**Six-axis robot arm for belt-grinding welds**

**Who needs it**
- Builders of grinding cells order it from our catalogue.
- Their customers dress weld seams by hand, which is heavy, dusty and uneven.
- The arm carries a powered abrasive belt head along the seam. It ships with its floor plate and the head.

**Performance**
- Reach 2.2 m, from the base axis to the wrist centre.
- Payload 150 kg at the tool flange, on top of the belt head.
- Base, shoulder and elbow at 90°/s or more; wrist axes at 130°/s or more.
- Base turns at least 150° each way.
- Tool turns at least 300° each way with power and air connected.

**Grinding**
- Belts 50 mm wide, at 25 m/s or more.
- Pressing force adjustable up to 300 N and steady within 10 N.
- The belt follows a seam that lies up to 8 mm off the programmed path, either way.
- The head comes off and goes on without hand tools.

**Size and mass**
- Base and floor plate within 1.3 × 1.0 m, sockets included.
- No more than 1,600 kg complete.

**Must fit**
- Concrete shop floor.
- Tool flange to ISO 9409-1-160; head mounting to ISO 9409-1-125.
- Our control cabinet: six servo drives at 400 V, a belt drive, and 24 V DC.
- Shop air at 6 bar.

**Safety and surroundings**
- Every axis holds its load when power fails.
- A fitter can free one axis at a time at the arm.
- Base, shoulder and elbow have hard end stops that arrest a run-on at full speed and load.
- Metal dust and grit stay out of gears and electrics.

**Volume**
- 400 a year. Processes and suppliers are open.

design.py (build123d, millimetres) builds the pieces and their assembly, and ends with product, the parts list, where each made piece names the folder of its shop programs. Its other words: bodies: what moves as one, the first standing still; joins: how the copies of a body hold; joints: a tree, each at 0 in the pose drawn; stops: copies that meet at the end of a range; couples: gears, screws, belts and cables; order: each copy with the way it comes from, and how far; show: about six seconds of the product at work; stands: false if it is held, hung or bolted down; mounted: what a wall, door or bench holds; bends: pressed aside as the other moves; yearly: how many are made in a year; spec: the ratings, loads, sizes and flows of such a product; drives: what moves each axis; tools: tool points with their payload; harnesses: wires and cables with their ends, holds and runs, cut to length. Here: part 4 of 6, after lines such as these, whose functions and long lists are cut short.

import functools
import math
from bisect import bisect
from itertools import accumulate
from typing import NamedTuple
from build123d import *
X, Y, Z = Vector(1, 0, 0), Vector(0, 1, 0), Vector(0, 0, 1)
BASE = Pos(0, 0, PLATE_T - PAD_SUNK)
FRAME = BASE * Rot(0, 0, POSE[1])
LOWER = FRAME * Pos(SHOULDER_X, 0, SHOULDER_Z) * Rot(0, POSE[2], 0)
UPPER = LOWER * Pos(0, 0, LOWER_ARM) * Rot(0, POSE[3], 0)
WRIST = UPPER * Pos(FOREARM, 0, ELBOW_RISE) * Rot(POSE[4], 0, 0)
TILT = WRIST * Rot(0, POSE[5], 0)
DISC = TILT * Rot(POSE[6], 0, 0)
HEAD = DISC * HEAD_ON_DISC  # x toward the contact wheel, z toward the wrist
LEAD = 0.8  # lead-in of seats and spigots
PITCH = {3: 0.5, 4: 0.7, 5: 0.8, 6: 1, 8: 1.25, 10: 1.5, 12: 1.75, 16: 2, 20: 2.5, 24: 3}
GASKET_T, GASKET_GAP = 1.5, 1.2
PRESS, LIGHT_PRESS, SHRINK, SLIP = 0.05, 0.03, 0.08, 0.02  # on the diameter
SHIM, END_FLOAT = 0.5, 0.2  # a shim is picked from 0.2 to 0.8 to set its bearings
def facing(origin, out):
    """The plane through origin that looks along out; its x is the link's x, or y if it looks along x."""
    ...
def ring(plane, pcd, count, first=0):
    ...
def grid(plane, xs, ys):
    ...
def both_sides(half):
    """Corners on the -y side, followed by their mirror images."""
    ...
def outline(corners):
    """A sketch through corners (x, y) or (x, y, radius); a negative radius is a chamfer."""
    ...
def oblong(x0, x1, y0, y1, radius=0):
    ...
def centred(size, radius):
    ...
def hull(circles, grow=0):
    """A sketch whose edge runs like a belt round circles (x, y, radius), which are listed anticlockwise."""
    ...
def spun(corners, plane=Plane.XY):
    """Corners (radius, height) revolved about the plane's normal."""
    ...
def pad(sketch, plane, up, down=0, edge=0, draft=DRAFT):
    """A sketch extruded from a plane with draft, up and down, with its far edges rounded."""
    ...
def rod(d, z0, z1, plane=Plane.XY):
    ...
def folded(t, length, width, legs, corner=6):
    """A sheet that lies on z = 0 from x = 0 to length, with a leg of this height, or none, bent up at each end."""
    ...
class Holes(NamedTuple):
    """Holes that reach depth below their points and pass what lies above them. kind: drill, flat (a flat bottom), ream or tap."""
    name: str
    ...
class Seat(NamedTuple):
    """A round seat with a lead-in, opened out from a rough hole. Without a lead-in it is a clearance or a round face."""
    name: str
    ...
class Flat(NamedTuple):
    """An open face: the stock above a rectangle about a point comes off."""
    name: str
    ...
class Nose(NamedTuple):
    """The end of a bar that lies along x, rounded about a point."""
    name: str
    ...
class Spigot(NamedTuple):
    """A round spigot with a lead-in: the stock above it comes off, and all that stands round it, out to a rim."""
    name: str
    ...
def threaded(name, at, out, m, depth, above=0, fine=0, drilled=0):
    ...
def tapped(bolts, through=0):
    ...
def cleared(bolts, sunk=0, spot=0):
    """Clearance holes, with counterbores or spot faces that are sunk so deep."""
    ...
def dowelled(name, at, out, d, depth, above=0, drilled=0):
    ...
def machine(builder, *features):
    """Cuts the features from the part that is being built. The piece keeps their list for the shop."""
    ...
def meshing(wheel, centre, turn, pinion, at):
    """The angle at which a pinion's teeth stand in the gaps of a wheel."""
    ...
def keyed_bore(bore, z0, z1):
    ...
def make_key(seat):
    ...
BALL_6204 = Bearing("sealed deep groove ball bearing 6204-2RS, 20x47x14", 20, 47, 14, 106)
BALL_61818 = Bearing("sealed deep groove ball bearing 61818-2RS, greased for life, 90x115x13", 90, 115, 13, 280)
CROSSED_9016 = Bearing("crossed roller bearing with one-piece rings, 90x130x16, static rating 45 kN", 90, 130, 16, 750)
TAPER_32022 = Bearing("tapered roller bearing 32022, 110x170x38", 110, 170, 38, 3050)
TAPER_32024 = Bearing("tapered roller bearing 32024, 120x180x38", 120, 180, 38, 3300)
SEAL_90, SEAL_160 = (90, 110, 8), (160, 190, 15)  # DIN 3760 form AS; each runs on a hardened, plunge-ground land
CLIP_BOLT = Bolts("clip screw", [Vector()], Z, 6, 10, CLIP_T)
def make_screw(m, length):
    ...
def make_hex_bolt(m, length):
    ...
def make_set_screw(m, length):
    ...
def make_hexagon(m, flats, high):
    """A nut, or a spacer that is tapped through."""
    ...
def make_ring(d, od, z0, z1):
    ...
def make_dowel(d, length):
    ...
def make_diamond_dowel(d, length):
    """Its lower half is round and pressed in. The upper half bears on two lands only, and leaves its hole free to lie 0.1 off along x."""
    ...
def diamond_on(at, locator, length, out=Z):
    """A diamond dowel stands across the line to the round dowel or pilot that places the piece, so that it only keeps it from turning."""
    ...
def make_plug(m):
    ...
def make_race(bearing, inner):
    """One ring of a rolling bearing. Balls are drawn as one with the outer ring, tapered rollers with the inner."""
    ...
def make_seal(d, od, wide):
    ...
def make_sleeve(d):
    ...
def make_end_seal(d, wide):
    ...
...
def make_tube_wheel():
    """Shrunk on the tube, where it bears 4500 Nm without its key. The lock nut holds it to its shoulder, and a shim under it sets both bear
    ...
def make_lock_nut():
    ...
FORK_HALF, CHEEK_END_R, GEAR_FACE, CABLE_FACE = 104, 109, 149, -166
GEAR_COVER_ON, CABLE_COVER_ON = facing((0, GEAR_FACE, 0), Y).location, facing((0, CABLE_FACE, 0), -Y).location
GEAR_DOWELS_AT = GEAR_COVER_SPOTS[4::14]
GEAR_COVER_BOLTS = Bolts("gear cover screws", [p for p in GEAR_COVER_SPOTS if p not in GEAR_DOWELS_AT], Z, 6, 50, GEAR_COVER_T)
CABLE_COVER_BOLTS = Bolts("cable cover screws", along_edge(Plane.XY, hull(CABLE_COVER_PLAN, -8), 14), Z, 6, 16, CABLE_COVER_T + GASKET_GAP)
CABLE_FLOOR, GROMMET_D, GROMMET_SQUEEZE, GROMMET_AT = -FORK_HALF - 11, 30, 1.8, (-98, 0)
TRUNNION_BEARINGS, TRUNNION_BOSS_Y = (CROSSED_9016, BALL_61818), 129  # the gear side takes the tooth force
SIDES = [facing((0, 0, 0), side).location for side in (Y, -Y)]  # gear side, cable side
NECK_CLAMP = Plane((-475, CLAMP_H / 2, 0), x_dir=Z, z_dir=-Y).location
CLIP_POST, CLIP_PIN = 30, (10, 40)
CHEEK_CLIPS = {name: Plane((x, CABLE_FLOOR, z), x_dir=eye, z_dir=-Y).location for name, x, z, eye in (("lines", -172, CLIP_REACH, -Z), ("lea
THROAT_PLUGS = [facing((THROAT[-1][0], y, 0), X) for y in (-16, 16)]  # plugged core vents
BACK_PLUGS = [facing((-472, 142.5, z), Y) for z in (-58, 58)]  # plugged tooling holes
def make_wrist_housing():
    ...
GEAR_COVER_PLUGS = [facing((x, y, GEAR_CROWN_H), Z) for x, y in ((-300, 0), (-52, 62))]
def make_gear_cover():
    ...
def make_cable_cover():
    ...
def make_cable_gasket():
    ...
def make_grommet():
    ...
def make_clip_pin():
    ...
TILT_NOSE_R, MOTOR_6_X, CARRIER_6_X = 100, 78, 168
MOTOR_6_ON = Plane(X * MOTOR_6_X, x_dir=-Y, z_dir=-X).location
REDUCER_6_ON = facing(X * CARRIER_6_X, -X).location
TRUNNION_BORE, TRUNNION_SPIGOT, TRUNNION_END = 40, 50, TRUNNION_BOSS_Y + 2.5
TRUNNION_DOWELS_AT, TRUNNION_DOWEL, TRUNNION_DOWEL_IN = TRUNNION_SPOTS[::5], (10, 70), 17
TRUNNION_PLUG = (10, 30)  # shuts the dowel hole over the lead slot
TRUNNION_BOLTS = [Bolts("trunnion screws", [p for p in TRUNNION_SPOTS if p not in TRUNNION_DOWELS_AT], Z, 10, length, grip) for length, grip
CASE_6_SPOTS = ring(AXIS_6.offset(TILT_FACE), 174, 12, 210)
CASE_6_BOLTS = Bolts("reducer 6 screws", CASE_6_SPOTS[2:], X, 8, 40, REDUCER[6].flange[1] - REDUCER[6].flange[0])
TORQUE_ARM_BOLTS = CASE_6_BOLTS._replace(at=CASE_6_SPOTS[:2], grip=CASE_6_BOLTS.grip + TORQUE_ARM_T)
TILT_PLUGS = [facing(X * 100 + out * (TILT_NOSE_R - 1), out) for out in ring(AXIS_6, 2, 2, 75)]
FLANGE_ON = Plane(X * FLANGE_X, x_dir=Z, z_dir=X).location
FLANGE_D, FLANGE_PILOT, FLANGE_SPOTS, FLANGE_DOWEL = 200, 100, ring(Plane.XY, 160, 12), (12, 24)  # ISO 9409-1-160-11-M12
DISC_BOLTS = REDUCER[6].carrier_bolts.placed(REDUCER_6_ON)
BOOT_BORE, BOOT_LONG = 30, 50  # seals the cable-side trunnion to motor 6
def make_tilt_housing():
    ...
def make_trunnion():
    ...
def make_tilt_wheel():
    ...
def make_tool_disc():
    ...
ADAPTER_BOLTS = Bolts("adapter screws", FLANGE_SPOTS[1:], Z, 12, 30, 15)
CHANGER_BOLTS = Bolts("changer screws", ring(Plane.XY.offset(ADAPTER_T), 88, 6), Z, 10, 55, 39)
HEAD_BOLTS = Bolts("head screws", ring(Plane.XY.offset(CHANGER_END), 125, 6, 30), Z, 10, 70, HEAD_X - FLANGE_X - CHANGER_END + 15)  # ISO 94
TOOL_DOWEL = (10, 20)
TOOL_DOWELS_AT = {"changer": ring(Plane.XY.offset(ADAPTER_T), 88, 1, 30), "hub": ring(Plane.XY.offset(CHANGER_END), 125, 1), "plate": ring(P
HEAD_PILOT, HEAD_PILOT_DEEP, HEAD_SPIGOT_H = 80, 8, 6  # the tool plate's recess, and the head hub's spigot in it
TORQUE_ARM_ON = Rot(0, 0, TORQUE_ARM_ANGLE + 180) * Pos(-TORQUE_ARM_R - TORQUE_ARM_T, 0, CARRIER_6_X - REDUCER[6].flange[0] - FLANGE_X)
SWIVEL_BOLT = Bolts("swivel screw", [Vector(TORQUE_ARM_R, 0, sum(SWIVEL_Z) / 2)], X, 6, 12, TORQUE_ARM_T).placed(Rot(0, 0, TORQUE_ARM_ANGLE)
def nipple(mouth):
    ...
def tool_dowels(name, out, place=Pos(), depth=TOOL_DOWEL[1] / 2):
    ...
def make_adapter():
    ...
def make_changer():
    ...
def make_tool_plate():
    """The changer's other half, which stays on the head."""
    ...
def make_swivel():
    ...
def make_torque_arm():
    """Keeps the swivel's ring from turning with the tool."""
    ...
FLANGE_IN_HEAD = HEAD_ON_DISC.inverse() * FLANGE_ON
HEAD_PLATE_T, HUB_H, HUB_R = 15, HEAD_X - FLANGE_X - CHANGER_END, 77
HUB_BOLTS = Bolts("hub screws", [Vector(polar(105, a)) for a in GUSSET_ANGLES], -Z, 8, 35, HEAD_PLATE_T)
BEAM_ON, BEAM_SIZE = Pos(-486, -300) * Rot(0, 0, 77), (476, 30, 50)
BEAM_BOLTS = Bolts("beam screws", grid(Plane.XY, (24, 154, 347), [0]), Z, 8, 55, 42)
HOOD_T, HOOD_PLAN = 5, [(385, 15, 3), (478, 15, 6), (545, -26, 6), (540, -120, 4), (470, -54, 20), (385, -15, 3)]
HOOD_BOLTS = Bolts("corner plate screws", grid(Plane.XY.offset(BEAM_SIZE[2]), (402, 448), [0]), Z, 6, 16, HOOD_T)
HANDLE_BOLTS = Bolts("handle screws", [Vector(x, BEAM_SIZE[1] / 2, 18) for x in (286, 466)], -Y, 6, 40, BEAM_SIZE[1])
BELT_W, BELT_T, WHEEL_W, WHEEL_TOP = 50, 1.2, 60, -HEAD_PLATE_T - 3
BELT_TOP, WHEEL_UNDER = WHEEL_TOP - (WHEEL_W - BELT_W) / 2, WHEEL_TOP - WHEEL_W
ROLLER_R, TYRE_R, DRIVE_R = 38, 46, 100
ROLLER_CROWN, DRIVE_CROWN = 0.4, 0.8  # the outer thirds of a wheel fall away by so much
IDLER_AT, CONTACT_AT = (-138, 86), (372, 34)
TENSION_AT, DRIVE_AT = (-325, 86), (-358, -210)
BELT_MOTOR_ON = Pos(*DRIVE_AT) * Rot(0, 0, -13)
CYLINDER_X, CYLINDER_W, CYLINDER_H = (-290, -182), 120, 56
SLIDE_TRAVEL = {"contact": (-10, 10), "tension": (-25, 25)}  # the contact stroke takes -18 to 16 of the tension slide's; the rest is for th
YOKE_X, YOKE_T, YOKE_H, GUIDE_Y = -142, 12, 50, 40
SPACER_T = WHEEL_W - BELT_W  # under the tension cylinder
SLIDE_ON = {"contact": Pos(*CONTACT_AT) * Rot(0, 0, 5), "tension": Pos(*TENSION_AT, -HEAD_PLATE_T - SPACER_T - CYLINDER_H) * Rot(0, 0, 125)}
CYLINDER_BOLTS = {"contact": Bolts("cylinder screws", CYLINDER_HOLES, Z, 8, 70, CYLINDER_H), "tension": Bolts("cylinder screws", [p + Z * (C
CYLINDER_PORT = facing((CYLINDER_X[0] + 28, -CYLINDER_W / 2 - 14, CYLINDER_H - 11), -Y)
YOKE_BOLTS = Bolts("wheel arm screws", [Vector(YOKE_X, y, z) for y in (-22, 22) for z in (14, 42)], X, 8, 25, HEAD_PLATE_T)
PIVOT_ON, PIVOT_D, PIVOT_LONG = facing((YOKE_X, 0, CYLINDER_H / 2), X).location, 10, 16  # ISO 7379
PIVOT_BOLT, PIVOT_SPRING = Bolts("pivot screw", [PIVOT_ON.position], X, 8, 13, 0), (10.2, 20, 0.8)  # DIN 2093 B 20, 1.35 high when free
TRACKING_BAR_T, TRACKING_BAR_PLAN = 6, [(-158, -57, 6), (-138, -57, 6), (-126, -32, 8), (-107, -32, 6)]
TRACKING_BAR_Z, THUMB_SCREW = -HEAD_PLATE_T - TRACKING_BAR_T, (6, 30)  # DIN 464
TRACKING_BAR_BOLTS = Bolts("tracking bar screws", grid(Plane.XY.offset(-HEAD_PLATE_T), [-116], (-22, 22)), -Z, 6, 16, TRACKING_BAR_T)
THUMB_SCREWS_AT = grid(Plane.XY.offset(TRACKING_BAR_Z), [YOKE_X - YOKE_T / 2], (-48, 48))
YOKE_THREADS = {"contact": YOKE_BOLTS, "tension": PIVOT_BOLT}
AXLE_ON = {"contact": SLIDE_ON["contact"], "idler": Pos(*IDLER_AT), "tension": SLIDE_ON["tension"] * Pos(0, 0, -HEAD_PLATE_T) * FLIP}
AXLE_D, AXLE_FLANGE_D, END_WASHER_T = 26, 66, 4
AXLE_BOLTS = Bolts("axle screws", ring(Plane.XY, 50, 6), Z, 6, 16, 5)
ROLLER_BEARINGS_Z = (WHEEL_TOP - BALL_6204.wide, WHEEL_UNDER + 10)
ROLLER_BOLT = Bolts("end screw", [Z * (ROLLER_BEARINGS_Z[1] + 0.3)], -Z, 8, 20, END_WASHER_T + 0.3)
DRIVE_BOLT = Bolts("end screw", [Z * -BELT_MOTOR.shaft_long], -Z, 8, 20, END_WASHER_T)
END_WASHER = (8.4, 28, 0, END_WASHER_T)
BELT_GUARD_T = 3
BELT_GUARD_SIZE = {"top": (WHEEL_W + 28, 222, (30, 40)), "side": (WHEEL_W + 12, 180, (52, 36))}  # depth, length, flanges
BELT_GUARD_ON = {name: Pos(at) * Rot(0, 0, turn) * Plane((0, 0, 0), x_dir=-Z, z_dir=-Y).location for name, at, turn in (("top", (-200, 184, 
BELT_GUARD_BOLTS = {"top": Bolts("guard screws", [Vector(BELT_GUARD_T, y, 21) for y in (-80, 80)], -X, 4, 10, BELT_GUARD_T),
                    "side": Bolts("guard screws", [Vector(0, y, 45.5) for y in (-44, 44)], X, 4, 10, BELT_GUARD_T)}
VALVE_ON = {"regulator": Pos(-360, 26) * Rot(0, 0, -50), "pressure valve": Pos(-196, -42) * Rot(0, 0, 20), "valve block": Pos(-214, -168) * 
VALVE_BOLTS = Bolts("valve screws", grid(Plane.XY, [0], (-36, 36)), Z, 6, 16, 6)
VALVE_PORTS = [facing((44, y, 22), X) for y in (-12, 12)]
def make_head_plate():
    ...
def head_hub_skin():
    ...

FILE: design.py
def make_head_hub():
    with BuildPart() as hub:
        add(head_hub_skin())
        machine(hub, Flat("plate face", Vector(-10, 0, 0), -Z, 190, 350), Spigot("changer face and spigot", Z * HUB_H, Z, HEAD_PILOT - 0.04, HEAD_SPIGOT_H, 2 * HUB_R + 6),
                *cleared(HEAD_BOLTS.placed(FLANGE_IN_HEAD)._replace(grip=HUB_H)), *tapped(HUB_BOLTS), *tool_dowels("hub", -Z, FLANGE_IN_HEAD), *tool_dowels("plate", Z, FLANGE_IN_HEAD))
    return hub.part


def make_beam():
    with BuildPart() as beam:
        Box(*BEAM_SIZE, align=(Align.MIN, Align.CENTER, Align.MIN))
        machine(beam, *cleared(BEAM_BOLTS, BEAM_SIZE[2] - BEAM_BOLTS.grip), *tapped(HOOD_BOLTS), *cleared(HANDLE_BOLTS))
    return beam.part


def make_corner_plate():
    with BuildPart() as plate:
        extrude(Plane.XY.offset(BEAM_SIZE[2]) * outline(HOOD_PLAN), amount=HOOD_T)
        machine(plate, *cleared(HOOD_BOLTS), Holes("hanging hole", [Vector(515, -52, BEAM_SIZE[2])], Z, 12, 1, HOOD_T))
    return plate.part


def make_handle():
    a, b = HANDLE_BOLTS.at
    with BuildPart() as handle:
        with BuildLine():
            FilletPolyline(a, a + Y * 34, b + Y * 34, b, radius=14)
        with BuildSketch(facing(a, Y)):
            Circle(6)
        sweep()
        machine(handle, bought_threads(HANDLE_BOLTS))
    return handle.part


def make_belt_guard(name):
    with BuildPart() as guard:
        add(folded(BELT_GUARD_T, *BELT_GUARD_SIZE[name]))
        machine(guard, *cleared(BELT_GUARD_BOLTS[name]))
    return guard.part


def make_cylinder(name):
    (x0, x1), (back, out), axis = CYLINDER_X, SLIDE_TRAVEL[name], facing((0, 0, CYLINDER_H / 2), X)
    with BuildPart() as cylinder:
        extrude(axis.offset(x0) * centred((CYLINDER_W, CYLINDER_H), -3), amount=x1 - x0)
        with Locations(*[((x0 + x1) / 2, y, CYLINDER_H) for y in (-44, -8, 8, 44)]):
            Box(x1 - x0, 5, 8, mode=Mode.SUBTRACT)  # sensor slots
        add(nipple(CYLINDER_PORT))
        add([rod(40, x0 + 50 + back, x0 + 62 + out, axis), rod(16, x0 + 60, x1, axis)], mode=Mode.SUBTRACT)
        machine(cylinder, *cleared(CYLINDER_BOLTS["contact"]), Holes("guides", grid(axis.offset(x1), (-GUIDE_Y, GUIDE_Y), [0]), X, 16, x1 - x0 + 1))
    return cylinder.part


def make_piston(name):
    axis = facing((0, 0, CYLINDER_H / 2), X)
    with BuildPart() as piston:
        extrude(axis.offset(YOKE_X) * centred((CYLINDER_W - 4, YOKE_H), -3), amount=-YOKE_T)
        add([rod(39.9, CYLINDER_X[0] + 50, CYLINDER_X[0] + 62, axis), rod(15.94, CYLINDER_X[0] + 60, YOKE_X - 1, axis)])
        add([rod(15.94, CYLINDER_X[0] + 28, YOKE_X - 1, facing((0, y, CYLINDER_H / 2), X)) for y in (-GUIDE_Y, GUIDE_Y)])
        machine(piston, bought_threads(YOKE_THREADS[name]))
    return piston.part


def make_wheel_arm():
    back, half = YOKE_X + YOKE_BOLTS.grip, AXLE_FLANGE_D / 2 + 2
    with BuildPart() as arm:
        extrude(oblong(YOKE_X, half, -half, half), amount=-HEAD_PLATE_T)
        extrude(oblong(YOKE_X, back, -half, half), amount=CYLINDER_H - 3)
        machine(arm, Nose("nose", Vector(), Z, 2 * half, HEAD_PLATE_T + 0.5), Seat("axle seat H7", Vector(), Z, AXLE_D, HEAD_PLATE_T + 0.5), *tapped(AXLE_BOLTS, HEAD_PLATE_T), *cleared(YOKE_BOLTS),
                *dowelled("pivot hole", PIVOT_BOLT.at, -X, PIVOT_D, YOKE_BOLTS.grip + 1), *tapped(TRACKING_BAR_BOLTS, HEAD_PLATE_T))
    return arm.part


def make_cylinder_spacer():
    with BuildPart() as spacer:
        extrude(oblong(*CYLINDER_X, -GUIDE_Y, GUIDE_Y, 4), amount=SPACER_T)
        machine(spacer, *cleared(CYLINDER_BOLTS["contact"]._replace(grip=SPACER_T)))
    return spacer.part


def make_tracking_bar():
    with BuildPart() as bar:
        extrude(Plane.XY.offset(TRACKING_BAR_Z) * outline(both_sides(TRACKING_BAR_PLAN)), amount=TRACKING_BAR_T)
        machine(bar, *cleared(TRACKING_BAR_BOLTS), *threaded("thumb screws", THUMB_SCREWS_AT, -Z, THUMB_SCREW[0], TRACKING_BAR_T + 2))
    return bar.part


def make_pivot_screw():
    thread_r, shoulder, top = PIVOT_BOLT.m / 2, (PIVOT_D - SLIP) / 2, PIVOT_LONG + 7
    with BuildPart() as screw:
        add(spun([(0, -PIVOT_BOLT.length), (thread_r, -PIVOT_BOLT.length, -0.6), (thread_r, 0), (shoulder, 0), (shoulder, PIVOT_LONG), (8, PIVOT_LONG), (8, top, -0.6), (0, top)]))
        with BuildSketch(Plane.XY.offset(top)):
            RegularPolygon(2.5, 6, major_radius=False)
        extrude(amount=-4, mode=Mode.SUBTRACT)
    return screw.part


def make_pivot_spring():
    (bore, d, t), seat = PIVOT_SPRING, YOKE_BOLTS.grip
    with BuildPart() as spring:
        add(spun([(d / 2, seat), (d / 2, seat + t), (bore / 2, PIVOT_LONG), (bore / 2, PIVOT_LONG - t)]))
    return spring.part


def make_thumb_screw():
    """Its tip is on the origin."""
    m, long = THUMB_SCREW
    with BuildPart() as screw:
        add(spun([(0, 0), (m / 2, 0, -1), (m / 2, long), (m, long), (m, long + 10), (2 * m, long + 10, -0.5), (2 * m, long + 15, -0.5), (0, long + 15)]))
        with PolarLocations(2 * m, 30):
            add(rod(1.2, long + 9, long + 16), mode=Mode.SUBTRACT)
    return screw.part


def make_axle():
    r, end = BALL_6204.d / 2, ROLLER_BOLT.at[0].Z
    with BuildPart() as axle:
        add(spun([(0, end), (r, end, -LEAD), (r, WHEEL_TOP), (AXLE_D / 2 - 0.02, WHEEL_TOP, -0.5), (AXLE_D / 2 - 0.02, 0), (AXLE_FLANGE_D / 2, 0), (AXLE_FLANGE_D / 2, AXLE_BOLTS.grip, -1), (0, AXLE_BOLTS.grip)]))
        machine(axle, *cleared(AXLE_BOLTS), *tapped(ROLLER_BOLT))
    return axle.part


def crowned(r, crown):
    """The corners of a wheel's face, from the top down."""
    return [(r - crown, WHEEL_TOP, -1), (r, WHEEL_TOP - WHEEL_W / 3), (r, WHEEL_UNDER + WHEEL_W / 3), (r - crown, WHEEL_UNDER, -1)]


def make_roller():
    seat, upper, lower = BALL_6204.od / 2 - 0.008, ROLLER_BEARINGS_Z[0], ROLLER_BEARINGS_Z[1] + BALL_6204.wide + END_FLOAT  # seats N6
    with BuildPart() as roller:
        add(spun([(seat, WHEEL_TOP, -LEAD), *crowned(ROLLER_R, ROLLER_CROWN), (seat, WHEEL_UNDER, -LEAD), (seat, lower), (seat - 3, lower), (seat - 3, upper), (seat, upper)]))
    return roller.part


def make_tyre():
    bore = ROLLER_R - ROLLER_CROWN  # it is stretched over the roller's crown
    with BuildPart() as tyre:
        add(spun([(bore, WHEEL_TOP), (TYRE_R, WHEEL_TOP, -1), (TYRE_R, WHEEL_UNDER, -1), (bore, WHEEL_UNDER)]))
    return tyre.part


def make_drive_wheel():
    hub = -BELT_MOTOR.shaft_long
    with BuildPart() as wheel:
        add(spun([(0, WHEEL_TOP), *crowned(DRIVE_R, DRIVE_CROWN), (DRIVE_R - 8, WHEEL_UNDER), (DRIVE_R - 10, hub), (0, hub)]))
        add(keyed_bore(BELT_MOTOR.shaft, hub, WHEEL_TOP), mode=Mode.SUBTRACT)
        machine(wheel, *[Seat("lightening hole", p, -Z, 50, WHEEL_TOP - hub + 0.5, lead=0) for p in ring(Plane.XY.offset(hub), 118, 6)])
    return wheel.part


def make_belt():
    wheels = [(*CONTACT_AT, TYRE_R), (*IDLER_AT, ROLLER_R), (*TENSION_AT, ROLLER_R), (*DRIVE_AT, DRIVE_R)]
    with BuildPart() as belt:
        extrude(Plane.XY.offset(BELT_TOP) * (hull(wheels, BELT_T) - hull(wheels, 0.03)), amount=-BELT_W)
    return belt.part


def make_valve(name):
    """The head's air units: each has a foot, an inlet and an outlet; the two electric ones have a lead on top."""
    with BuildPart() as valve:
        extrude(hull([(0, -36, 9), (0, 36, 9)]), amount=VALVE_BOLTS.grip)
        if name == "valve block":
            extrude(oblong(-60, 30, -28, 28, 3), amount=34)
            for y in (-18, 0, 18):
                add(pad(oblong(-56, 26, y - 8, y + 8, 2), Plane.XY.offset(34), 26, edge=1.5, draft=0))
        else:
            add(spun([(0, 0), (30, 0), (30, 42, 4), (20, 42), (20, 60, 3), (0, 60)]))
        if name == "regulator":
            add(rod(32, 58, 60), mode=Mode.SUBTRACT)  # the gauge's glass in its bezel
        add([nipple(port) for port in VALVE_PORTS])
        machine(valve, *cleared(VALVE_BOLTS))
    return valve.part


# ---------------------------------------------------------------- where the copies stand
MOTOR_AT = {1: FRAME * MOTOR_1_ON, 2: FRAME * MOTOR_2_ON, 3: UPPER * MOTOR_3_ON, 4: UPPER * TRAIN_MOTOR_ON[4], 5: WRIST * TRAIN_MOTOR_ON[5], 6: TILT * MOTOR_6_ON, "belt": HEAD * BELT_MOTOR_ON}
MOTOR_GAP = {2: MOTOR_2_Y - CARRIER_2_Y, 3: MOTOR_3_ON.position.Y - CARRIER_3_Y}
CASE_AT = {1: FRAME * REDUCER_1_ON, 2: LOWER * CASE_ON[2], 3: LOWER * CASE_ON[3], 6: TILT * REDUCER_6_ON}
CARRIER_AT = {1: BASE * REDUCER_1_ON, 2: FRAME * Pos(AXIS_2.origin) * REDUCER_2_ON, 3: UPPER * REDUCER_3_ON, 6: DISC * REDUCER_6_ON}
CASE_BOLTS = {1: [CASE_1_BOLTS.seen_from(REDUCER_1_ON)], 6: [CASE_6_BOLTS._replace(at=CASE_6_SPOTS).seen_from(REDUCER_6_ON)],
              **{n: [bolts[n].seen_from(CASE_ON[n]) for bolts in (HUB_INNER_BOLTS, HUB_OUTER_BOLTS)] for n in (2, 3)}}
SECOND_AT, FIRST_AT, WRIST_ROTORS_AT = zip(train_places(4), train_places(5))
ROTOR_1_AT = FRAME * Pos(MOTOR_1_ON.position) * Rot(0, 0, meshing(WHEEL_1, (0, 0), 0, PINION_1, (MOTOR_1_ON.position.X, 0)))
SET_SCREW_AT = {n: (ROTOR_1_AT if n == 1 else MOTOR_AT[n]) * set_screw_on(DISC_MOTOR if n == 6 else BIG_MOTOR).location for n in REDUCER}
TUBE, FLANGE, BAY, TENSION_SLIDE = WRIST * TUBE_ON, DISC * FLANGE_ON, FRAME * BAY_ON, HEAD * SLIDE_ON["tension"]

FRONT_BEARING_AT, REAR_BEARING_AT = UPPER * AXIS_4.offset(FRONT_BEARING_X).location, UPPER * TRAIN[4].offset(FLOOR_4 - REAR_BEARING_X).location
LAYSHAFT_AT = {"First": FIRST_AT, "Second": SECOND_AT}
TRAIN_AXLE_AT = {kind: [link * TRAIN[n].location * axles_on(n)[kind] for n, link in ((4, UPPER), (5, WRIST))] for kind in LAYSHAFTS}
TRAIN_AXLES_AT = [TRAIN_AXLE_AT[kind][k] for k in (0, 1) for kind in LAYSHAFTS]
SEALED_AT = [HEAD * on * Pos(0, 0, z) for on in AXLE_ON.values() for z in ROLLER_BEARINGS_Z]
TRUNNION_BEARINGS_AT = [WRIST * side * Pos(0, 0, TRUNNION_BOSS_Y - bearing.wide) for side, bearing in zip(SIDES, TRUNNION_BEARINGS)]
SEALS_AT = [CARRIER_AT[1] * Pos(0, 0, -SEAL_90[2]), UPPER * CASE_COVER_ON * Pos(0, 0, CASE_DOME_H - SEAL_SUNK) * FLIP, *[WRIST * side * Pos(0, 0, FORK_HALF) for side in SIDES]]
CLAMPS = {  # body, place
    "axis": ("frame", FRAME * BRACKET_ON["axis"] * bracket_clamp("axis")), "hose": ("frame", FRAME * BRACKET_ON["hose"] * bracket_clamp("hose")),
    "arm foot": ("lower arm", LOWER * ARM_CLAMPS[0]), "arm top": ("lower arm", LOWER * ARM_CLAMPS[1]), "near": ("upper arm", UPPER * HOUSING_CLAMPS[0]), "far": ("upper arm", UPPER * HOUSING_CLAMPS[1]),
    "case": ("upper arm", UPPER * CASE_CLAMP), "neck": ("wrist", WRIST * NECK_CLAMP)}
CLAMP_SIZES = {"trunk": ["axis"], "large": ["hose", "arm foot", "arm top", "near", "far"], "small": ["case", "neck"]}
CLIP_PIN_AT = TILT * SIDES[1] * Pos(TRUNNION_DOWELS_AT[0].X, 0, CLIP_POST - CABLE_FLOOR)
CLIPS = {**{name: ("wrist", WRIST * on * Pos(0, 0, CLIP_POST if name == "loop" else 0)) for name, on in CHEEK_CLIPS.items()}, "trunnion": ("tilt", CLIP_PIN_AT * Rot(0, 0, -25))}
ENTRIES = {"base": ("base", BASE * BULKHEAD_ON, "trunk"), "cover": ("upper arm", UPPER * CASE_COVER_ON * COVER_ENTRY_ON, "small")}
GROMMET_PLACE = WRIST * CABLE_COVER_ON * Pos(*GROMMET_AT, GASKET_GAP)
DAMPERS = [*[("frame", FRAME * on) for on in SHOULDER_DAMPERS], *[("lower arm", LOWER * on) for on in (*ELBOW_DAMPERS, ARM_DAMPER)]]
LARGE_PLUGS_AT = [*[FRAME * p.location for p in FRAME_PLUGS + SHOULDER_PLUGS], *[UPPER * p.location for p in ELBOW_PLUGS], BASE * OIL_DRAIN.location]
SMALL_PLUGS_AT = [link * p.location for link, plugs in ((UPPER, CASE_PLUGS), (WRIST, THROAT_PLUGS), (WRIST * GEAR_COVER_ON, GEAR_COVER_PLUGS), (TILT, TILT_PLUGS), (WRIST, BACK_PLUGS),
                                                        (UPPER * CASE_COVER_ON, [CASE_DRAIN])) for p in plugs]
DOWELLED_COVERS = [(UPPER * CASE_COVER_ON, *CASE_DOWELS_AT), (WRIST * GEAR_COVER_ON, *GEAR_DOWELS_AT)]
COVER_DOWELS_AT = [on * Pos(first - Z * (COVER_DOWEL[1] / 2)) for on, first, _ in DOWELLED_COVERS]
COVER_DIAMONDS_AT = [on * diamond_on(second, first, COVER_DOWEL[1]) for on, first, second in DOWELLED_COVERS]
HEAD_DIAMONDS_AT = [FLANGE * diamond_on(at[-1], Vector(), TOOL_DOWEL[1], out) for at, out in zip(TOOL_DOWELS_AT.values(), (Z, -Z, Z))]
END_WASHERS_AT = [*[HEAD * on * Pos(0, 0, ROLLER_BEARINGS_Z[1]) * FLIP for on in AXLE_ON.values()], MOTOR_AT["belt"] * Pos(0, 0, -BELT_MOTOR.shaft_long) * FLIP]
AXLE_BODY = {"contact": "contact slide", "idler": "tool", "tension": "tension slide"}

SCREWED = {name: (body, bolts.placed(place)) for name, body, place, bolts in [
    ("carrier 1", "base", BASE, CARRIER_1_BOLTS), ("lid", "base", BASE * LID_ON, LID_BOLTS), ("connector plate", "base", BASE * PANEL_ON, PANEL_BOLTS),
    ("earth", "base", BASE, EARTH_BOLT), *[(f"{n} socket", "base", BASE * PANEL_ON, bolts) for n, bolts in SOCKET_BOLTS.items()],
    ("wheel 1", "centre gear", CASE_AT[1], WHEEL_1_BOLTS), ("case 1", "frame", FRAME, CASE_1_BOLTS), ("cable tube", "frame", FRAME, TUBE_BOLTS), ("stop pin", "frame", FRAME * STOP_PIN_ON, STOP_PIN_BOLT),
    ("carrier 2", "frame", FRAME, CARRIER_2_BOLTS), *[(f"{n} bracket", "frame", FRAME * on, BRACKET_BOLTS) for n, on in BRACKET_ON.items()],
    ("measurement board", "frame", BAY * BOARDS["measurement"].on, BOARDS["measurement"].bolts), ("brake board", "frame", BAY * BOARDS["brake"].on * Pos(0, 0, BOARD_T) * FLIP, BOARDS["brake"].bolts),
    ("battery", "frame", BAY * BATTERY_ON, BATTERY_BOLTS),
    ("board cover", "frame", BAY, BAY_BOLTS), ("button guard", "frame", BAY * GUARD_ON, GUARD_BOLTS), ("hatch", "frame", BAY * HATCH_ON, HATCH_BOLTS),
    *[(f"case {n} {side}", "lower arm", LOWER, bolts[n]) for n in (2, 3) for side, bolts in (("outer", HUB_OUTER_BOLTS), ("inner", HUB_INNER_BOLTS))],
    ("carrier 3", "upper arm", UPPER, CARRIER_3_BOLTS), ("case cover", "upper arm", UPPER * CASE_COVER_ON, CASE_COVER_BOLTS), ("dress bracket", "upper arm", UPPER * DRESS_ON, DRESS_BOLTS),
    ("wrist", "wrist", TUBE, WRIST_BOLTS), ("gear cover", "wrist", WRIST * GEAR_COVER_ON, GEAR_COVER_BOLTS), ("cable cover", "wrist", WRIST * CABLE_COVER_ON, CABLE_COVER_BOLTS),
    *[(f"trunnion {k + 1}", "tilt", TILT * SIDES[k], TRUNNION_BOLTS[k]) for k in (0, 1)], ("case 6", "tilt", TILT, CASE_6_BOLTS), ("torque arm", "tilt", TILT, TORQUE_ARM_BOLTS), ("swivel", "tilt", FLANGE, SWIVEL_BOLT),
    *[(f"motor {n}", body, MOTOR_AT[n], motor.bolts) for n, body, motor in ((1, "frame", BIG_MOTOR), (2, "frame", BIG_MOTOR), (3, "upper arm", BIG_MOTOR), (4, "upper arm", WRIST_MOTOR),
                                                                          (5, "wrist", WRIST_MOTOR), (6, "tilt", DISC_MOTOR), ("belt", "tool", BELT_MOTOR))],
    *[(f"{n} clamp", body, at, CLAMP_BOLTS) for n, (body, at) in CLAMPS.items()], *[(f"damper {k}", body, at, DAMPER_BOLTS) for k, (body, at) in enumerate(DAMPERS, 1)],
    *[(f"{n} clip", body, at, CLIP_BOLT) for n, (body, at) in CLIPS.items()],
    *[(f"{n} entry", body, at, entry_bolts(size)) for n, (body, at, size) in ENTRIES.items()], *[(f"cap {k}", "upper arm" if k < 3 else "wrist", at, CAP_BOLTS) for k, at in enumerate(TRAIN_AXLES_AT, 1)],
    ("disc", "tool", DISC, DISC_BOLTS), ("adapter", "tool", FLANGE, ADAPTER_BOLTS), ("changer", "tool", FLANGE, CHANGER_BOLTS), ("head", "tool", FLANGE, HEAD_BOLTS), ("hub", "tool", HEAD, HUB_BOLTS),
    ("beam", "tool", HEAD * BEAM_ON, BEAM_BOLTS), ("corner plate", "tool", HEAD * BEAM_ON, HOOD_BOLTS), ("handle", "tool", HEAD * BEAM_ON, HANDLE_BOLTS), ("drive wheel", "drive wheel", MOTOR_AT["belt"], DRIVE_BOLT),
    *[(f"{n} guard", "tool", HEAD * on, BELT_GUARD_BOLTS[n]) for n, on in BELT_GUARD_ON.items()], *[(n, "tool", HEAD * on, VALVE_BOLTS) for n, on in VALVE_ON.items()],
    *[(f"{n} cylinder", "tool", HEAD * on, CYLINDER_BOLTS[n]) for n, on in SLIDE_ON.items()],
    ("contact arm", "contact slide", HEAD * SLIDE_ON["contact"], YOKE_BOLTS), ("tracking bar", "tension slide", TENSION_SLIDE, TRACKING_BAR_BOLTS),
    *[(f"{n} {part}", AXLE_BODY[n], HEAD * on, bolts) for n, on in AXLE_ON.items() for part, bolts in (("axle", AXLE_BOLTS), ("wheel", ROLLER_BOLT))],
]}


def each(piece, places):
    return [place * piece for place in places]


def screws(m, length):
    return each(make_screw(m, length), [head for _, bolts in SCREWED.values() if (bolts.m, bolts.length) == (m, length) for head in bolts.heads(Pos())])


def clamps(size):
    return each(make_clamp(size), [CLAMPS[name][1] for name in CLAMP_SIZES[size]])


def spigot_ring(motor, axes):
    return each(make_o_ring(motor.spigot - 2 * SPIGOT_GROOVE, SPIGOT_CORD), [MOTOR_AT[n] * Pos(0, 0, -SPIGOT_LONG / 2) for n in axes])


def case_ring(n):
    size = REDUCER[n]
    return each(make_o_ring(size.spigot - 2 * SPIGOT_GROOVE, SPIGOT_CORD), [CASE_AT[n] * Pos(0, 0, size.flange[1] + size.spigot_long - SPIGOT_LONG / 2)])


def face_ring(n):
    return each(make_o_ring(FACE_RING[n], SPIGOT_CORD), [CARRIER_AT[n] * Pos(0, 0, SPIGOT_GROOVE / 2)])


def main_bearings(n):
    return each(make_ring(REDUCER[n].bearing[0], *REDUCER[n].bearing[1:]), [CASE_AT[n] * Pos(0, 0, z) for z in REDUCER[n].bearings_at])


def in_motors(motor, part, axes):
    return each(make_ring(*motor_inside(motor)[part]), [MOTOR_AT[n] for n in axes])


def needle_cages(kind):
    size, (z0, z1) = LAYSHAFTS[kind], SHAFT_ENDS
    return each(make_ring(size.axle + 0.04, size.bore, 0, size.cage), [at * Pos(0, 0, z) for at in LAYSHAFT_AT[kind] for z in (z0 + CAGE_FLOAT / 2, z1 - CAGE_FLOAT / 2 - size.cage)])


def thrust_washers(kind):
    size, (z0, z1) = LAYSHAFTS[kind], SHAFT_ENDS
    return each(make_ring(size.axle + 0.1, size.washer, 0, WASHER_T), [at * Pos(0, 0, z) for at in LAYSHAFT_AT[kind] for z in (z0 - WASHER_T, z1 + SHAFT_FLOAT)])


if __name__ == "__main__":
    assembly = Compound(children=[
        Pos() * make_floor_plate(),  # Floor plate-1
        *each(make_anchor(), [Pos(p) for p in ANCHOR_BOLTS.at]),  # Floor anchor
        *each(make_guide_pin(), [BASE * Pos(p) for p in GUIDE_PINS_AT[::2]]),  # Guide pin
        BASE * make_base(),  # Base-1
        *each(make_ring(25, 44, 0, 4), [BASE * Pos(p + Z * FOOT_H) for p in FOOT_BOLTS.at]),  # Foot washer
        *each(make_hex_bolt(FOOT_BOLTS.m, FOOT_BOLTS.length), FOOT_BOLTS.heads(BASE)),  # Foot bolt
        BASE * LID_ON * make_lid(),  # Base lid-1
        BASE * LID_ON * make_lid_gasket(),  # Lid gasket-1
        BASE * PANEL_ON * make_connector_plate(),  # Connector plate-1
        BASE * PANEL_ON * make_connector_gasket(),  # Connector gasket-1
        BASE * PANEL_ON * SOCKET_AT["power"] * make_power_socket(),  # Power socket-1
        BASE * PANEL_ON * SOCKET_AT["signal"] * make_round_socket(),  # Signal socket-1
        BASE * PANEL_ON * SOCKET_AT["tool"] * make_round_socket(),  # Tool socket-1
        *each(make_air_inlet(), [BASE * PANEL_ON * Pos(p) for p in AIR_INLETS_AT]),  # Air inlet
        *each(make_hexagon(12, 18, 6), [BASE * PANEL_ON * Pos(p - Z * PANEL_T) * FLIP for p in AIR_INLETS_AT]),  # Inlet nut
        CASE_AT[1] * make_reducer_case(1, *CASE_BOLTS[1]),  # Reducer 1 case-1
        CARRIER_AT[1] * make_carrier(1),  # Reducer 1 carrier-1
        *main_bearings(1),  # Reducer 1 bearing
        *case_ring(1),  # Case 1 O-ring
        *face_ring(1),  # Carrier 1 O-ring
        CASE_AT[1] * Pos(0, 0, REDUCER_GAP) * make_seal(*REDUCER[1].seal),  # Reducer 1 seal-1
        CASE_AT[1] * make_centre_gear(),  # Reducer 1 input gear-1
        CASE_AT[1] * make_wheel_1(),  # Axis 1 wheel-1
        ROTOR_1_AT * make_pinion_1(),  # Axis 1 pinion-1
        FRAME * make_frame(),  # Frame-1
        FRAME * make_cable_tube(),  # Cable tube-1
        FRAME * STOP_PIN_ON * make_stop_pin(),  # Stop pin-1
        FRAME * BRACKET_ON["axis"] * make_bracket("axis"),  # Cable bracket-1
        FRAME * BRACKET_ON["hose"] * make_bracket("hose"),  # Hose bracket-1
        BAY * BOARDS["measurement"].on * make_board("measurement"),  # Measurement board-1
        BAY * BOARDS["brake"].on * make_board("brake"),  # Brake release board-1
        *each(make_post(4, FLOOR_POST), [BAY * on for on in FLOOR_POSTS_ON]),  # Floor post
        *each(make_hexagon(4, 7, COVER_POST), [BAY * on for on in COVER_POSTS_ON]),  # Cover post
        BAY * BATTERY_ON * make_battery(),  # Battery-1
        BAY * Pos(ENTRY_X, ENTRY_Y) * make_cable_entry(),  # Cable entry-1
        BAY * make_board_gasket(),  # Board cover gasket-1
        BAY * make_board_cover(),  # Board cover-1
        BAY * VENT_ON * make_vent(),  # Cover vent-1
        BAY * GUARD_ON * make_button_membrane(),  # Button membrane-1
        BAY * GUARD_ON * make_button_guard(),  # Button guard-1
        BAY * HATCH_ON * make_hatch_gasket(),  # Hatch gasket-1
        BAY * HATCH_ON * make_hatch(),  # Hatch-1
        *each(make_motor_case(BIG_MOTOR, 1), [MOTOR_AT[n] for n in (1, 3)]),  # Main motor
        *each(make_rotor(BIG_MOTOR), [ROTOR_1_AT, MOTOR_AT[3]]),  # Main motor rotor
        *in_motors(BIG_MOTOR, "stator", (1, 3)),  # Main motor stator
        *in_motors(BIG_MOTOR, "brake", (1, 3)),  # Main motor brake
        *in_motors(BIG_MOTOR, "resolver", (1, 3)),  # Main motor resolver
        *spigot_ring(BIG_MOTOR, (1, 3)),  # Main motor O-ring
        MOTOR_AT[2] * make_motor_case(SHOULDER_MOTOR, 2),  # Axis 2 motor-1
        MOTOR_AT[2] * make_rotor(SHOULDER_MOTOR),  # Axis 2 motor rotor-1
        *in_motors(SHOULDER_MOTOR, "stator", [2]),  # Axis 2 motor stator
        *in_motors(SHOULDER_MOTOR, "brake", [2]),  # Axis 2 motor brake
        *in_motors(SHOULDER_MOTOR, "resolver", [2]),  # Axis 2 motor resolver
        *spigot_ring(SHOULDER_MOTOR, [2]),  # Axis 2 motor O-ring
        *each(make_set_screw(*SET_SCREW[BIG_MOTOR.shaft]), [SET_SCREW_AT[n] for n in (1, 2, 3)]),  # Large set screw
        SET_SCREW_AT[6] * make_set_screw(*SET_SCREW[DISC_MOTOR.shaft]),  # Small set screw-1
        CASE_AT[2] * make_reducer_case(2, *CASE_BOLTS[2]),  # Reducer 2 case-1
        CARRIER_AT[2] * make_carrier(2),  # Reducer 2 carrier-1
        *main_bearings(2),  # Reducer 2 bearing
        *case_ring(2),  # Case 2 O-ring
        *face_ring(2),  # Carrier 2 O-ring
        CASE_AT[2] * Pos(0, 0, REDUCER_GAP) * make_seal(*REDUCER[2].seal),  # Reducer 2 seal-1
        MOTOR_AT[2] * make_input_gear(BIG_MOTOR, MOTOR_GAP[2] + REDUCER[2].length),  # Reducer 2 input gear-1
        LOWER * make_lower_arm(),  # Lower arm-1
        CASE_AT[3] * make_reducer_case(3, *CASE_BOLTS[3]),  # Reducer 3 case-1
        CARRIER_AT[3] * make_carrier(3),  # Reducer 3 carrier-1
        *main_bearings(3),  # Reducer 3 bearing
        *case_ring(3),  # Case 3 O-ring
        *face_ring(3),  # Carrier 3 O-ring
        CASE_AT[3] * Pos(0, 0, REDUCER_GAP) * make_seal(*REDUCER[3].seal),  # Reducer 3 seal-1
        MOTOR_AT[3] * make_input_gear(BIG_MOTOR, MOTOR_GAP[3] + REDUCER[3].length),  # Reducer 3 input gear-1
        UPPER * make_arm_housing(),  # Arm housing-1
        UPPER * CASE_COVER_ON * make_case_cover(),  # Gear case cover-1
        UPPER * DRESS_ON * make_dress_bracket(),  # Dress bracket-1
        TUBE * make_arm_tube(),  # Arm tube-1
        TUBE * Pos(0, 0, SLEEVES_Z[SEAL_160[0]]) * make_sleeve(SEAL_160[0]),  # Nose sleeve-1
        TUBE * Pos(0, 0, SLEEVES_Z[SEAL_90[0]]) * make_sleeve(SEAL_90[0]),  # Tail sleeve-1
        FRONT_BEARING_AT * make_race(TAPER_32024, True),  # Front bearing inner-1
        FRONT_BEARING_AT * make_race(TAPER_32024, False),  # Front bearing outer-1
        REAR_BEARING_AT * make_race(TAPER_32022, True),  # Rear bearing inner-1
        REAR_BEARING_AT * make_race(TAPER_32022, False),  # Rear bearing outer-1
        UPPER * AXIS_4.offset(HOUSING_FRONT).location * FLIP * make_seal(*SEAL_160),  # Nose seal-1
        *each(make_seal(*SEAL_90), SEALS_AT),  # Shaft seal
        TUBE * make_ring(TAPER_32022.d + 0.1, TAPER_32022.d + 20, MAIN_WHEEL[4].z0 - SHIM, MAIN_WHEEL[4].z0),  # Tube shim-1
        TUBE * make_key(TUBE_KEY),  # Tube key-1
        TUBE * make_tube_wheel(),  # Axis 4 wheel-1
        TUBE * Pos(0, 0, TUBE_NUT_Z) * make_lock_nut(),  # Lock nut-1
        *each(make_second_shaft(), SECOND_AT),  # Second pinion shaft
        *each(make_key(SECOND_KEY), SECOND_AT),  # Second key
        *each(make_wheel(SECOND_WHEEL, SECOND_KEY), SECOND_AT),  # Second wheel
        *each(make_first_shaft(), FIRST_AT),  # First pinion shaft
        *each(make_key(FIRST_KEY), FIRST_AT),  # First key
        FIRST_AT[0] * make_wheel(FIRST_WHEEL[4], FIRST_KEY),  # Axis 4 first wheel-1
        FIRST_AT[1] * make_wheel(FIRST_WHEEL[5], FIRST_KEY),  # Axis 5 first wheel-1
        *each(make_train_axle("First"), TRAIN_AXLE_AT["First"]),  # First axle
        *each(make_train_axle("Second"), TRAIN_AXLE_AT["Second"]),  # Second axle
        *needle_cages("First"),  # First needle cage
        *needle_cages("Second"),  # Second needle cage
        *thrust_washers("First"),  # First thrust washer
        *thrust_washers("Second"),  # Second thrust washer
        *each(make_o_ring(AXLE_JOURNAL - 2 * SPIGOT_GROOVE, SPIGOT_CORD), [at * Pos(0, 0, AXLE_RING_Z) for at in TRAIN_AXLES_AT]),  # Axle O-ring
        *each(make_axle_cap(), TRAIN_AXLES_AT),  # Axle cap
        MOTOR_AT[4] * make_motor_case(WRIST_MOTOR, 4),  # Axis 4 motor-1
        MOTOR_AT[5] * make_motor_case(WRIST_MOTOR, 5),  # Axis 5 motor-1
        *each(make_rotor(WRIST_MOTOR), WRIST_ROTORS_AT),  # Wrist motor rotor
        *in_motors(WRIST_MOTOR, "stator", (4, 5)),  # Wrist motor stator
        *in_motors(WRIST_MOTOR, "brake", (4, 5)),  # Wrist motor brake
        *in_motors(WRIST_MOTOR, "resolver", (4, 5)),  # Wrist motor resolver
        *spigot_ring(WRIST_MOTOR, (4, 5)),  # Wrist motor O-ring
        WRIST * make_wrist_housing(),  # Wrist housing-1
        WRIST * GEAR_COVER_ON * make_gear_cover(),  # Wrist gear cover-1
        *each(make_dowel(*COVER_DOWEL), COVER_DOWELS_AT),  # Cover dowel
        *each(make_diamond_dowel(*COVER_DOWEL), COVER_DIAMONDS_AT),  # Cover diamond dowel
        WRIST * CABLE_COVER_ON * make_cable_cover(),  # Wrist cable cover-1

        WRIST * CABLE_COVER_ON * make_cable_gasket(),  # Wrist gasket-1
        GROMMET_PLACE * make_grommet(),  # Grommet-1
        TRUNNION_BEARINGS_AT[0] * make_race(CROSSED_9016, True),  # Crossed roller bearing inner-1
        TRUNNION_BEARINGS_AT[0] * make_race(CROSSED_9016, False),  # Crossed roller bearing outer-1
        TRUNNION_BEARINGS_AT[1] * make_race(BALL_61818, True),  # Trunnion bearing inner-1
        TRUNNION_BEARINGS_AT[1] * make_race(BALL_61818, False),  # Trunnion bearing outer-1
        *each(make_trunnion(), [TILT * side for side in SIDES]),  # Trunnion
        *each(make_ring(BALL_61818.d + 0.1, BALL_61818.d + 8, 0, SHIM), [TILT * side * Pos(0, 0, TRUNNION_BOSS_Y) for side in SIDES]),  # Trunnion shim
        TILT * SIDES[0] * Pos(0, 0, TRUNNION_BOSS_Y - 7) * make_end_seal(TRUNNION_BORE, 7),  # End seal-1
        TILT * SIDES[1] * Pos(0, 0, DISC_MOTOR.across / 2) * make_ring(BOOT_BORE, TRUNNION_BORE, 0, BOOT_LONG),  # Motor boot-1
        TILT * TRAIN[5].location * make_tilt_wheel(),  # Axis 5 wheel-1
        *each(make_dowel(*TRUNNION_DOWEL), [TILT * SIDES[0] * Pos(p - Z * TRUNNION_DOWEL_IN) for p in TRUNNION_DOWELS_AT]),  # Trunnion dowel
        TILT * make_tilt_housing(),  # Tilt housing-1
        MOTOR_AT[6] * make_motor_case(DISC_MOTOR, 6),  # Axis 6 motor-1
        MOTOR_AT[6] * make_rotor(DISC_MOTOR),  # Axis 6 motor rotor-1
        *in_motors(DISC_MOTOR, "stator", [6]),  # Axis 6 motor stator
        *in_motors(DISC_MOTOR, "brake", [6]),  # Axis 6 motor brake
        *in_motors(DISC_MOTOR, "resolver", [6]),  # Axis 6 motor resolver
        *spigot_ring(DISC_MOTOR, [6]),  # Axis 6 motor O-ring
        CASE_AT[6] * make_reducer_case(6, *CASE_BOLTS[6]),  # Reducer 6 case-1
        CARRIER_AT[6] * make_carrier(6),  # Reducer 6 carrier-1
        *main_bearings(6),  # Reducer 6 bearing
        *case_ring(6),  # Case 6 O-ring
        *face_ring(6),  # Carrier 6 O-ring
        CASE_AT[6] * Pos(0, 0, REDUCER_GAP) * make_seal(*REDUCER[6].seal),  # Reducer 6 seal-1
        MOTOR_AT[6] * make_input_gear(DISC_MOTOR, CARRIER_6_X - MOTOR_6_X - 24),  # Reducer 6 input gear-1
        FLANGE * make_tool_disc(),  # Tool disc-1
        *each(make_damper(), [at for _, at in DAMPERS[:-1]]),  # Damper
        LOWER * ARM_DAMPER * make_damper(ARM_DAMPER_T),  # Arm damper-1
        *each(make_damper_bush(), [at for _, at in DAMPERS]),  # Damper bush
        *clamps("trunk"),  # Trunk cable clamp
        *clamps("large"),  # Large cable clamp
        *clamps("small"),  # Small cable clamp
        *each(make_clip(), [at for _, at in CLIPS.values()]),  # Cable clip
        WRIST * CHEEK_CLIPS["loop"] * make_post(CLIP_BOLT.m, CLIP_POST),  # Clip post-1
        CLIP_PIN_AT * make_clip_pin(),  # Clip pin-1
        TILT * SIDES[1] * Pos(TRUNNION_DOWELS_AT[1]) * make_dowel(*TRUNNION_PLUG),  # Trunnion plug-1
        ENTRIES["base"][1] * make_entry_plate("trunk"),  # Base entry plate-1
        ENTRIES["cover"][1] * make_entry_plate("small"),  # Cover entry plate-1
        *each(make_plug(20), LARGE_PLUGS_AT),  # Large oil plug
        *each(make_plug(10), SMALL_PLUGS_AT),  # Small oil plug
        FLANGE * diamond_on(FLANGE_SPOTS[0], Vector(), FLANGE_DOWEL[1], -Z) * make_diamond_dowel(*FLANGE_DOWEL),  # Flange dowel-1
        FLANGE * make_adapter(),  # Adapter-1
        FLANGE * make_changer(),  # Tool changer-1
        FLANGE * make_swivel(),  # Swivel ring-1
        FLANGE * make_tool_plate(),  # Tool plate-1
        FLANGE * Pos(TOOL_DOWELS_AT["plate"][0] - Z * (TOOL_DOWEL[1] / 2)) * make_dowel(*TOOL_DOWEL),  # Tool dowel-1
        *each(make_diamond_dowel(*TOOL_DOWEL), HEAD_DIAMONDS_AT),  # Tool diamond dowel
        FLANGE * TORQUE_ARM_ON * make_torque_arm(),  # Torque arm-1
        HEAD * make_head_hub(),  # Head hub-1
        HEAD * make_head_plate(),  # Head plate-1
        HEAD * BEAM_ON * make_beam(),  # Head beam-1
        HEAD * BEAM_ON * make_corner_plate(),  # Corner plate-1
        HEAD * BEAM_ON * make_handle(),  # Handle-1
        HEAD * BELT_GUARD_ON["top"] * make_belt_guard("top"),  # Top guard-1
        HEAD * BELT_GUARD_ON["side"] * make_belt_guard("side"),  # Side guard-1
        HEAD * SLIDE_ON["contact"] * make_cylinder("contact"),  # Contact cylinder-1
        HEAD * SLIDE_ON["contact"] * make_piston("contact"),  # Contact piston-1
        TENSION_SLIDE * make_cylinder("tension"),  # Tension cylinder-1
        TENSION_SLIDE * make_piston("tension"),  # Tension piston-1
        *each(make_wheel_arm(), [HEAD * on for on in SLIDE_ON.values()]),  # Wheel arm
        TENSION_SLIDE * Pos(0, 0, CYLINDER_H) * make_cylinder_spacer(),  # Cylinder spacer-1
        TENSION_SLIDE * PIVOT_ON * make_pivot_screw(),  # Pivot screw-1
        TENSION_SLIDE * PIVOT_ON * make_pivot_spring(),  # Pivot disc spring-1
        TENSION_SLIDE * make_tracking_bar(),  # Tracking bar-1
        *each(make_thumb_screw(), [TENSION_SLIDE * Pos(p.X, p.Y, (CYLINDER_H - YOKE_H) / 2) * FLIP for p in THUMB_SCREWS_AT]),  # Tracking screw
        *each(make_hexagon(THUMB_SCREW[0], 10, 3), [TENSION_SLIDE * Pos(p) * FLIP for p in THUMB_SCREWS_AT]),  # Tracking lock nut
        *each(make_axle(), [HEAD * AXLE_ON[name] for name in SLIDE_ON]),  # Slide axle
        HEAD * AXLE_ON["idler"] * make_axle(),  # Idler axle-1
        *each(make_roller(), [HEAD * on for on in AXLE_ON.values()]),  # Belt roller
        *each(make_race(BALL_6204, True), SEALED_AT),  # Sealed bearing inner
        *each(make_race(BALL_6204, False), SEALED_AT),  # Sealed bearing outer
        *each(make_ring(20.2, AXLE_D, ROLLER_BEARINGS_Z[1] + BALL_6204.wide, ROLLER_BEARINGS_Z[0]), [HEAD * on for on in AXLE_ON.values()]),  # Roller spacer
        HEAD * AXLE_ON["contact"] * make_tyre(),  # Contact tyre-1
        *each(make_ring(*END_WASHER), END_WASHERS_AT),  # End washer
        MOTOR_AT["belt"] * make_motor_case(BELT_MOTOR, "belt"),  # Belt motor-1
        MOTOR_AT["belt"] * make_rotor(BELT_MOTOR),  # Belt motor rotor-1
        *in_motors(BELT_MOTOR, "stator", ["belt"]),  # Belt motor stator
        MOTOR_AT["belt"] * make_drive_wheel(),  # Drive wheel-1
        HEAD * make_belt(),  # Abrasive belt-1
        HEAD * VALVE_ON["regulator"] * make_valve("regulator"),  # Regulator-1
        HEAD * VALVE_ON["pressure valve"] * make_valve("pressure valve"),  # Pressure valve-1
        HEAD * VALVE_ON["valve block"] * make_valve("valve block"),  # Valve block-1
        *screws(4, 6),  # Screw M4x6
        *screws(4, 8),  # Screw M4x8
        *screws(4, 10),  # Screw M4x10
        *screws(4, 12),  # Screw M4x12
        *screws(6, 10),  # Screw M6x10
        *screws(6, 12),  # Screw M6x12
        *screws(6, 16),  # Screw M6x16
        *screws(6, 25),  # Screw M6x25
        *screws(6, 30),  # Screw M6x30
        *screws(6, 40),  # Screw M6x40
        *screws(6, 50),  # Screw M6x50
        *screws(8, 16),  # Screw M8x16
        *screws(8, 20),  # Screw M8x20
        *screws(8, 25),  # Screw M8x25
        *screws(8, 35),  # Screw M8x35
        *screws(8, 40),  # Screw M8x40
        *screws(8, 55),  # Screw M8x55
        *screws(8, 70),  # Screw M8x70
        *screws(8, 80),  # Screw M8x80
        *screws(10, 30),  # Screw M10x30
        *screws(10, 35),  # Screw M10x35
        *screws(10, 50),  # Screw M10x50
        *screws(10, 55),  # Screw M10x55
        *screws(10, 70),  # Screw M10x70
        *screws(12, 30),  # Screw M12x30
        *screws(12, 35),  # Screw M12x35
        *screws(12, 50),  # Screw M12x50
        *screws(12, 55),  # Screw M12x55
        *screws(12, 60),  # Screw M12x60
        *screws(12, 70),  # Screw M12x70
        *screws(16, 45),  # Screw M16x45
        *screws(16, 50),  # Screw M16x50
    ])


# ---------------------------------------------------------------- product
def copies(piece, *numbers):
    """copies("Pin") is Pin-1; copies("Pin", 2, 4) is Pin-2 to Pin-4."""
    first, last = (numbers or (1,))[0], (numbers or (1,))[-1]
    return [f"{piece}-{k}" for k in range(first, last + 1)]


def ones(*pieces):
    return [f"{piece}-1" for piece in pieces]


def screw_names():
    names, used = {}, {}
    for joint, (_, bolts) in SCREWED.items():
        piece = f"Screw M{bolts.m}x{bolts.length}"
        before = used.get(piece, 0)
        used[piece] = before + len(bolts.at)
        names[joint] = copies(piece, before + 1, used[piece])
    return names


def motor_parts(n):
    """A motor's rotor."""
    kind, k = {1: ("Main motor", 1), 3: ("Main motor", 2), 4: ("Wrist motor", 1), 5: ("Wrist motor", 2)}.get(n, (f"Axis {n} motor", 1))
    return [f"{kind} rotor-{k}", f"Main motor-{k}" if n in (1, 3) else f"Axis {n} motor-1", *[f"{kind} {part}-{k}" for part in ("stator", "brake", "resolver", "O-ring")]]


def reducer_case(n):
    return [*ones(f"Reducer {n} case", f"Reducer {n} seal"), *copies(f"Reducer {n} bearing", 1, 2)]


def cylinder_parts(name):
    return ones(f"{name.title()} cylinder", f"{name.title()} piston")


def races(kind, k=1):
    return [f"{kind} bearing {side}-{k}" for side in ("inner", "outer")]


SCREW, ANCHORS = screw_names(), copies("Floor anchor", 1, len(ANCHOR_BOLTS.at))
AXLE = {"contact": "Slide axle-1", "idler": "Idler axle-1", "tension": "Slide axle-2"}
SET_SCREW_OF = {**dict(enumerate(copies("Large set screw", 1, 3), 1)), 6: "Small set screw-1"}
PAINTED_OVER = {(6, 40), (6, 50), (8, 35), (10, 35), (10, 50), (12, 35), (12, 50), (12, 55), (12, 60), (16, 50)}
CLAMP = {name: f"{size.title()} cable clamp-{k}" for size, names in CLAMP_SIZES.items() for k, name in enumerate(names, 1)}
CLIP = {name: f"Cable clip-{k}" for k, name in enumerate(CLIPS, 1)}
DAMPER = [*copies("Damper", 1, 4), "Arm damper-1"]
WHITE, IRON, GEAR_STEEL, ALLOY = "#efede6 paint", "ductile iron", "case-hardening steel 16MnCr5", "aluminium 6061-T6"
MADE = [
    (IRON, WHITE, ["Base", "Frame", "Lower arm", "Arm housing", "Arm tube", "Wrist housing", "Tilt housing"]),
    ("aluminium A356", WHITE, ["Gear case cover", "Wrist gear cover", "Head hub"]),
    (GEAR_STEEL, "steel", ["Axis 1 wheel", "Axis 1 pinion", "Axis 4 wheel", "Axis 5 wheel", "Second pinion shaft", "Second wheel", "First pinion shaft", "Axis 4 first wheel", "Axis 5 first wheel"]),
    ("steel C45", "blackened steel", ["Guide pin", "Trunnion", "Tool disc", "Slide axle"]),
    ("bearing steel 100Cr6", "steel", ["First axle", "Second axle"]),
    ("steel C45", "zinc steel", ["Cable tube", "Adapter"]),
    ("alloy steel 42CrMo4", "zinc steel", ["Stop pin"]),
    ("mild steel S235", "#3d4347 paint", ["Floor plate"]),
    ("mild steel S235", WHITE, ["Base lid", "Connector plate", "Board cover", "Hatch", "Cable bracket", "Hose bracket", "Axle cap", "Torque arm"]),
    ("mild steel S235", "zinc steel", ["Dress bracket", "Tracking bar"]),
    ("aluminium 5052-H32", WHITE, ["Wrist cable cover", "Corner plate"]),
    ("aluminium 5052-H32", "#d8201a paint", ["Top guard", "Side guard"]),
    ("aluminium 5052-H32", "black paint", ["Button guard"]),
    (ALLOY, "#dfe3e4 paint", ["Head plate", "Head beam"]),
    (ALLOY, "aluminium", ["Belt roller", "Drive wheel", "Cylinder spacer"]),
    (ALLOY, "black paint", ["Wheel arm"]),
    ("rubber NBR", "black rubber", ["Damper", "Arm damper", "Contact tyre", "Lid gasket", "Connector gasket", "Board cover gasket", "Hatch gasket", "Button membrane", "Wrist gasket"]),
    ("FR4", "green plastic", ["Measurement board", "Brake release board"]),
]


def bought(name, grams, finish="steel", material="steel", *threads):
    return {"bought": name, "grams": round(grams), "finish": finish, "material": material, **({"threads": [t for group in threads for t in group]} if threads else {})}


def thread(male, d, pitch, start, end):
    return [{"male": male, "d": d, "pitch": pitch, "from": start, "to": end}]


def taps(bolts):
    return [t for p in bolts.at for t in thread(False, bolts.m, PITCH[bolts.m], p, p - bolts.out * bought_threads(bolts).depth)]
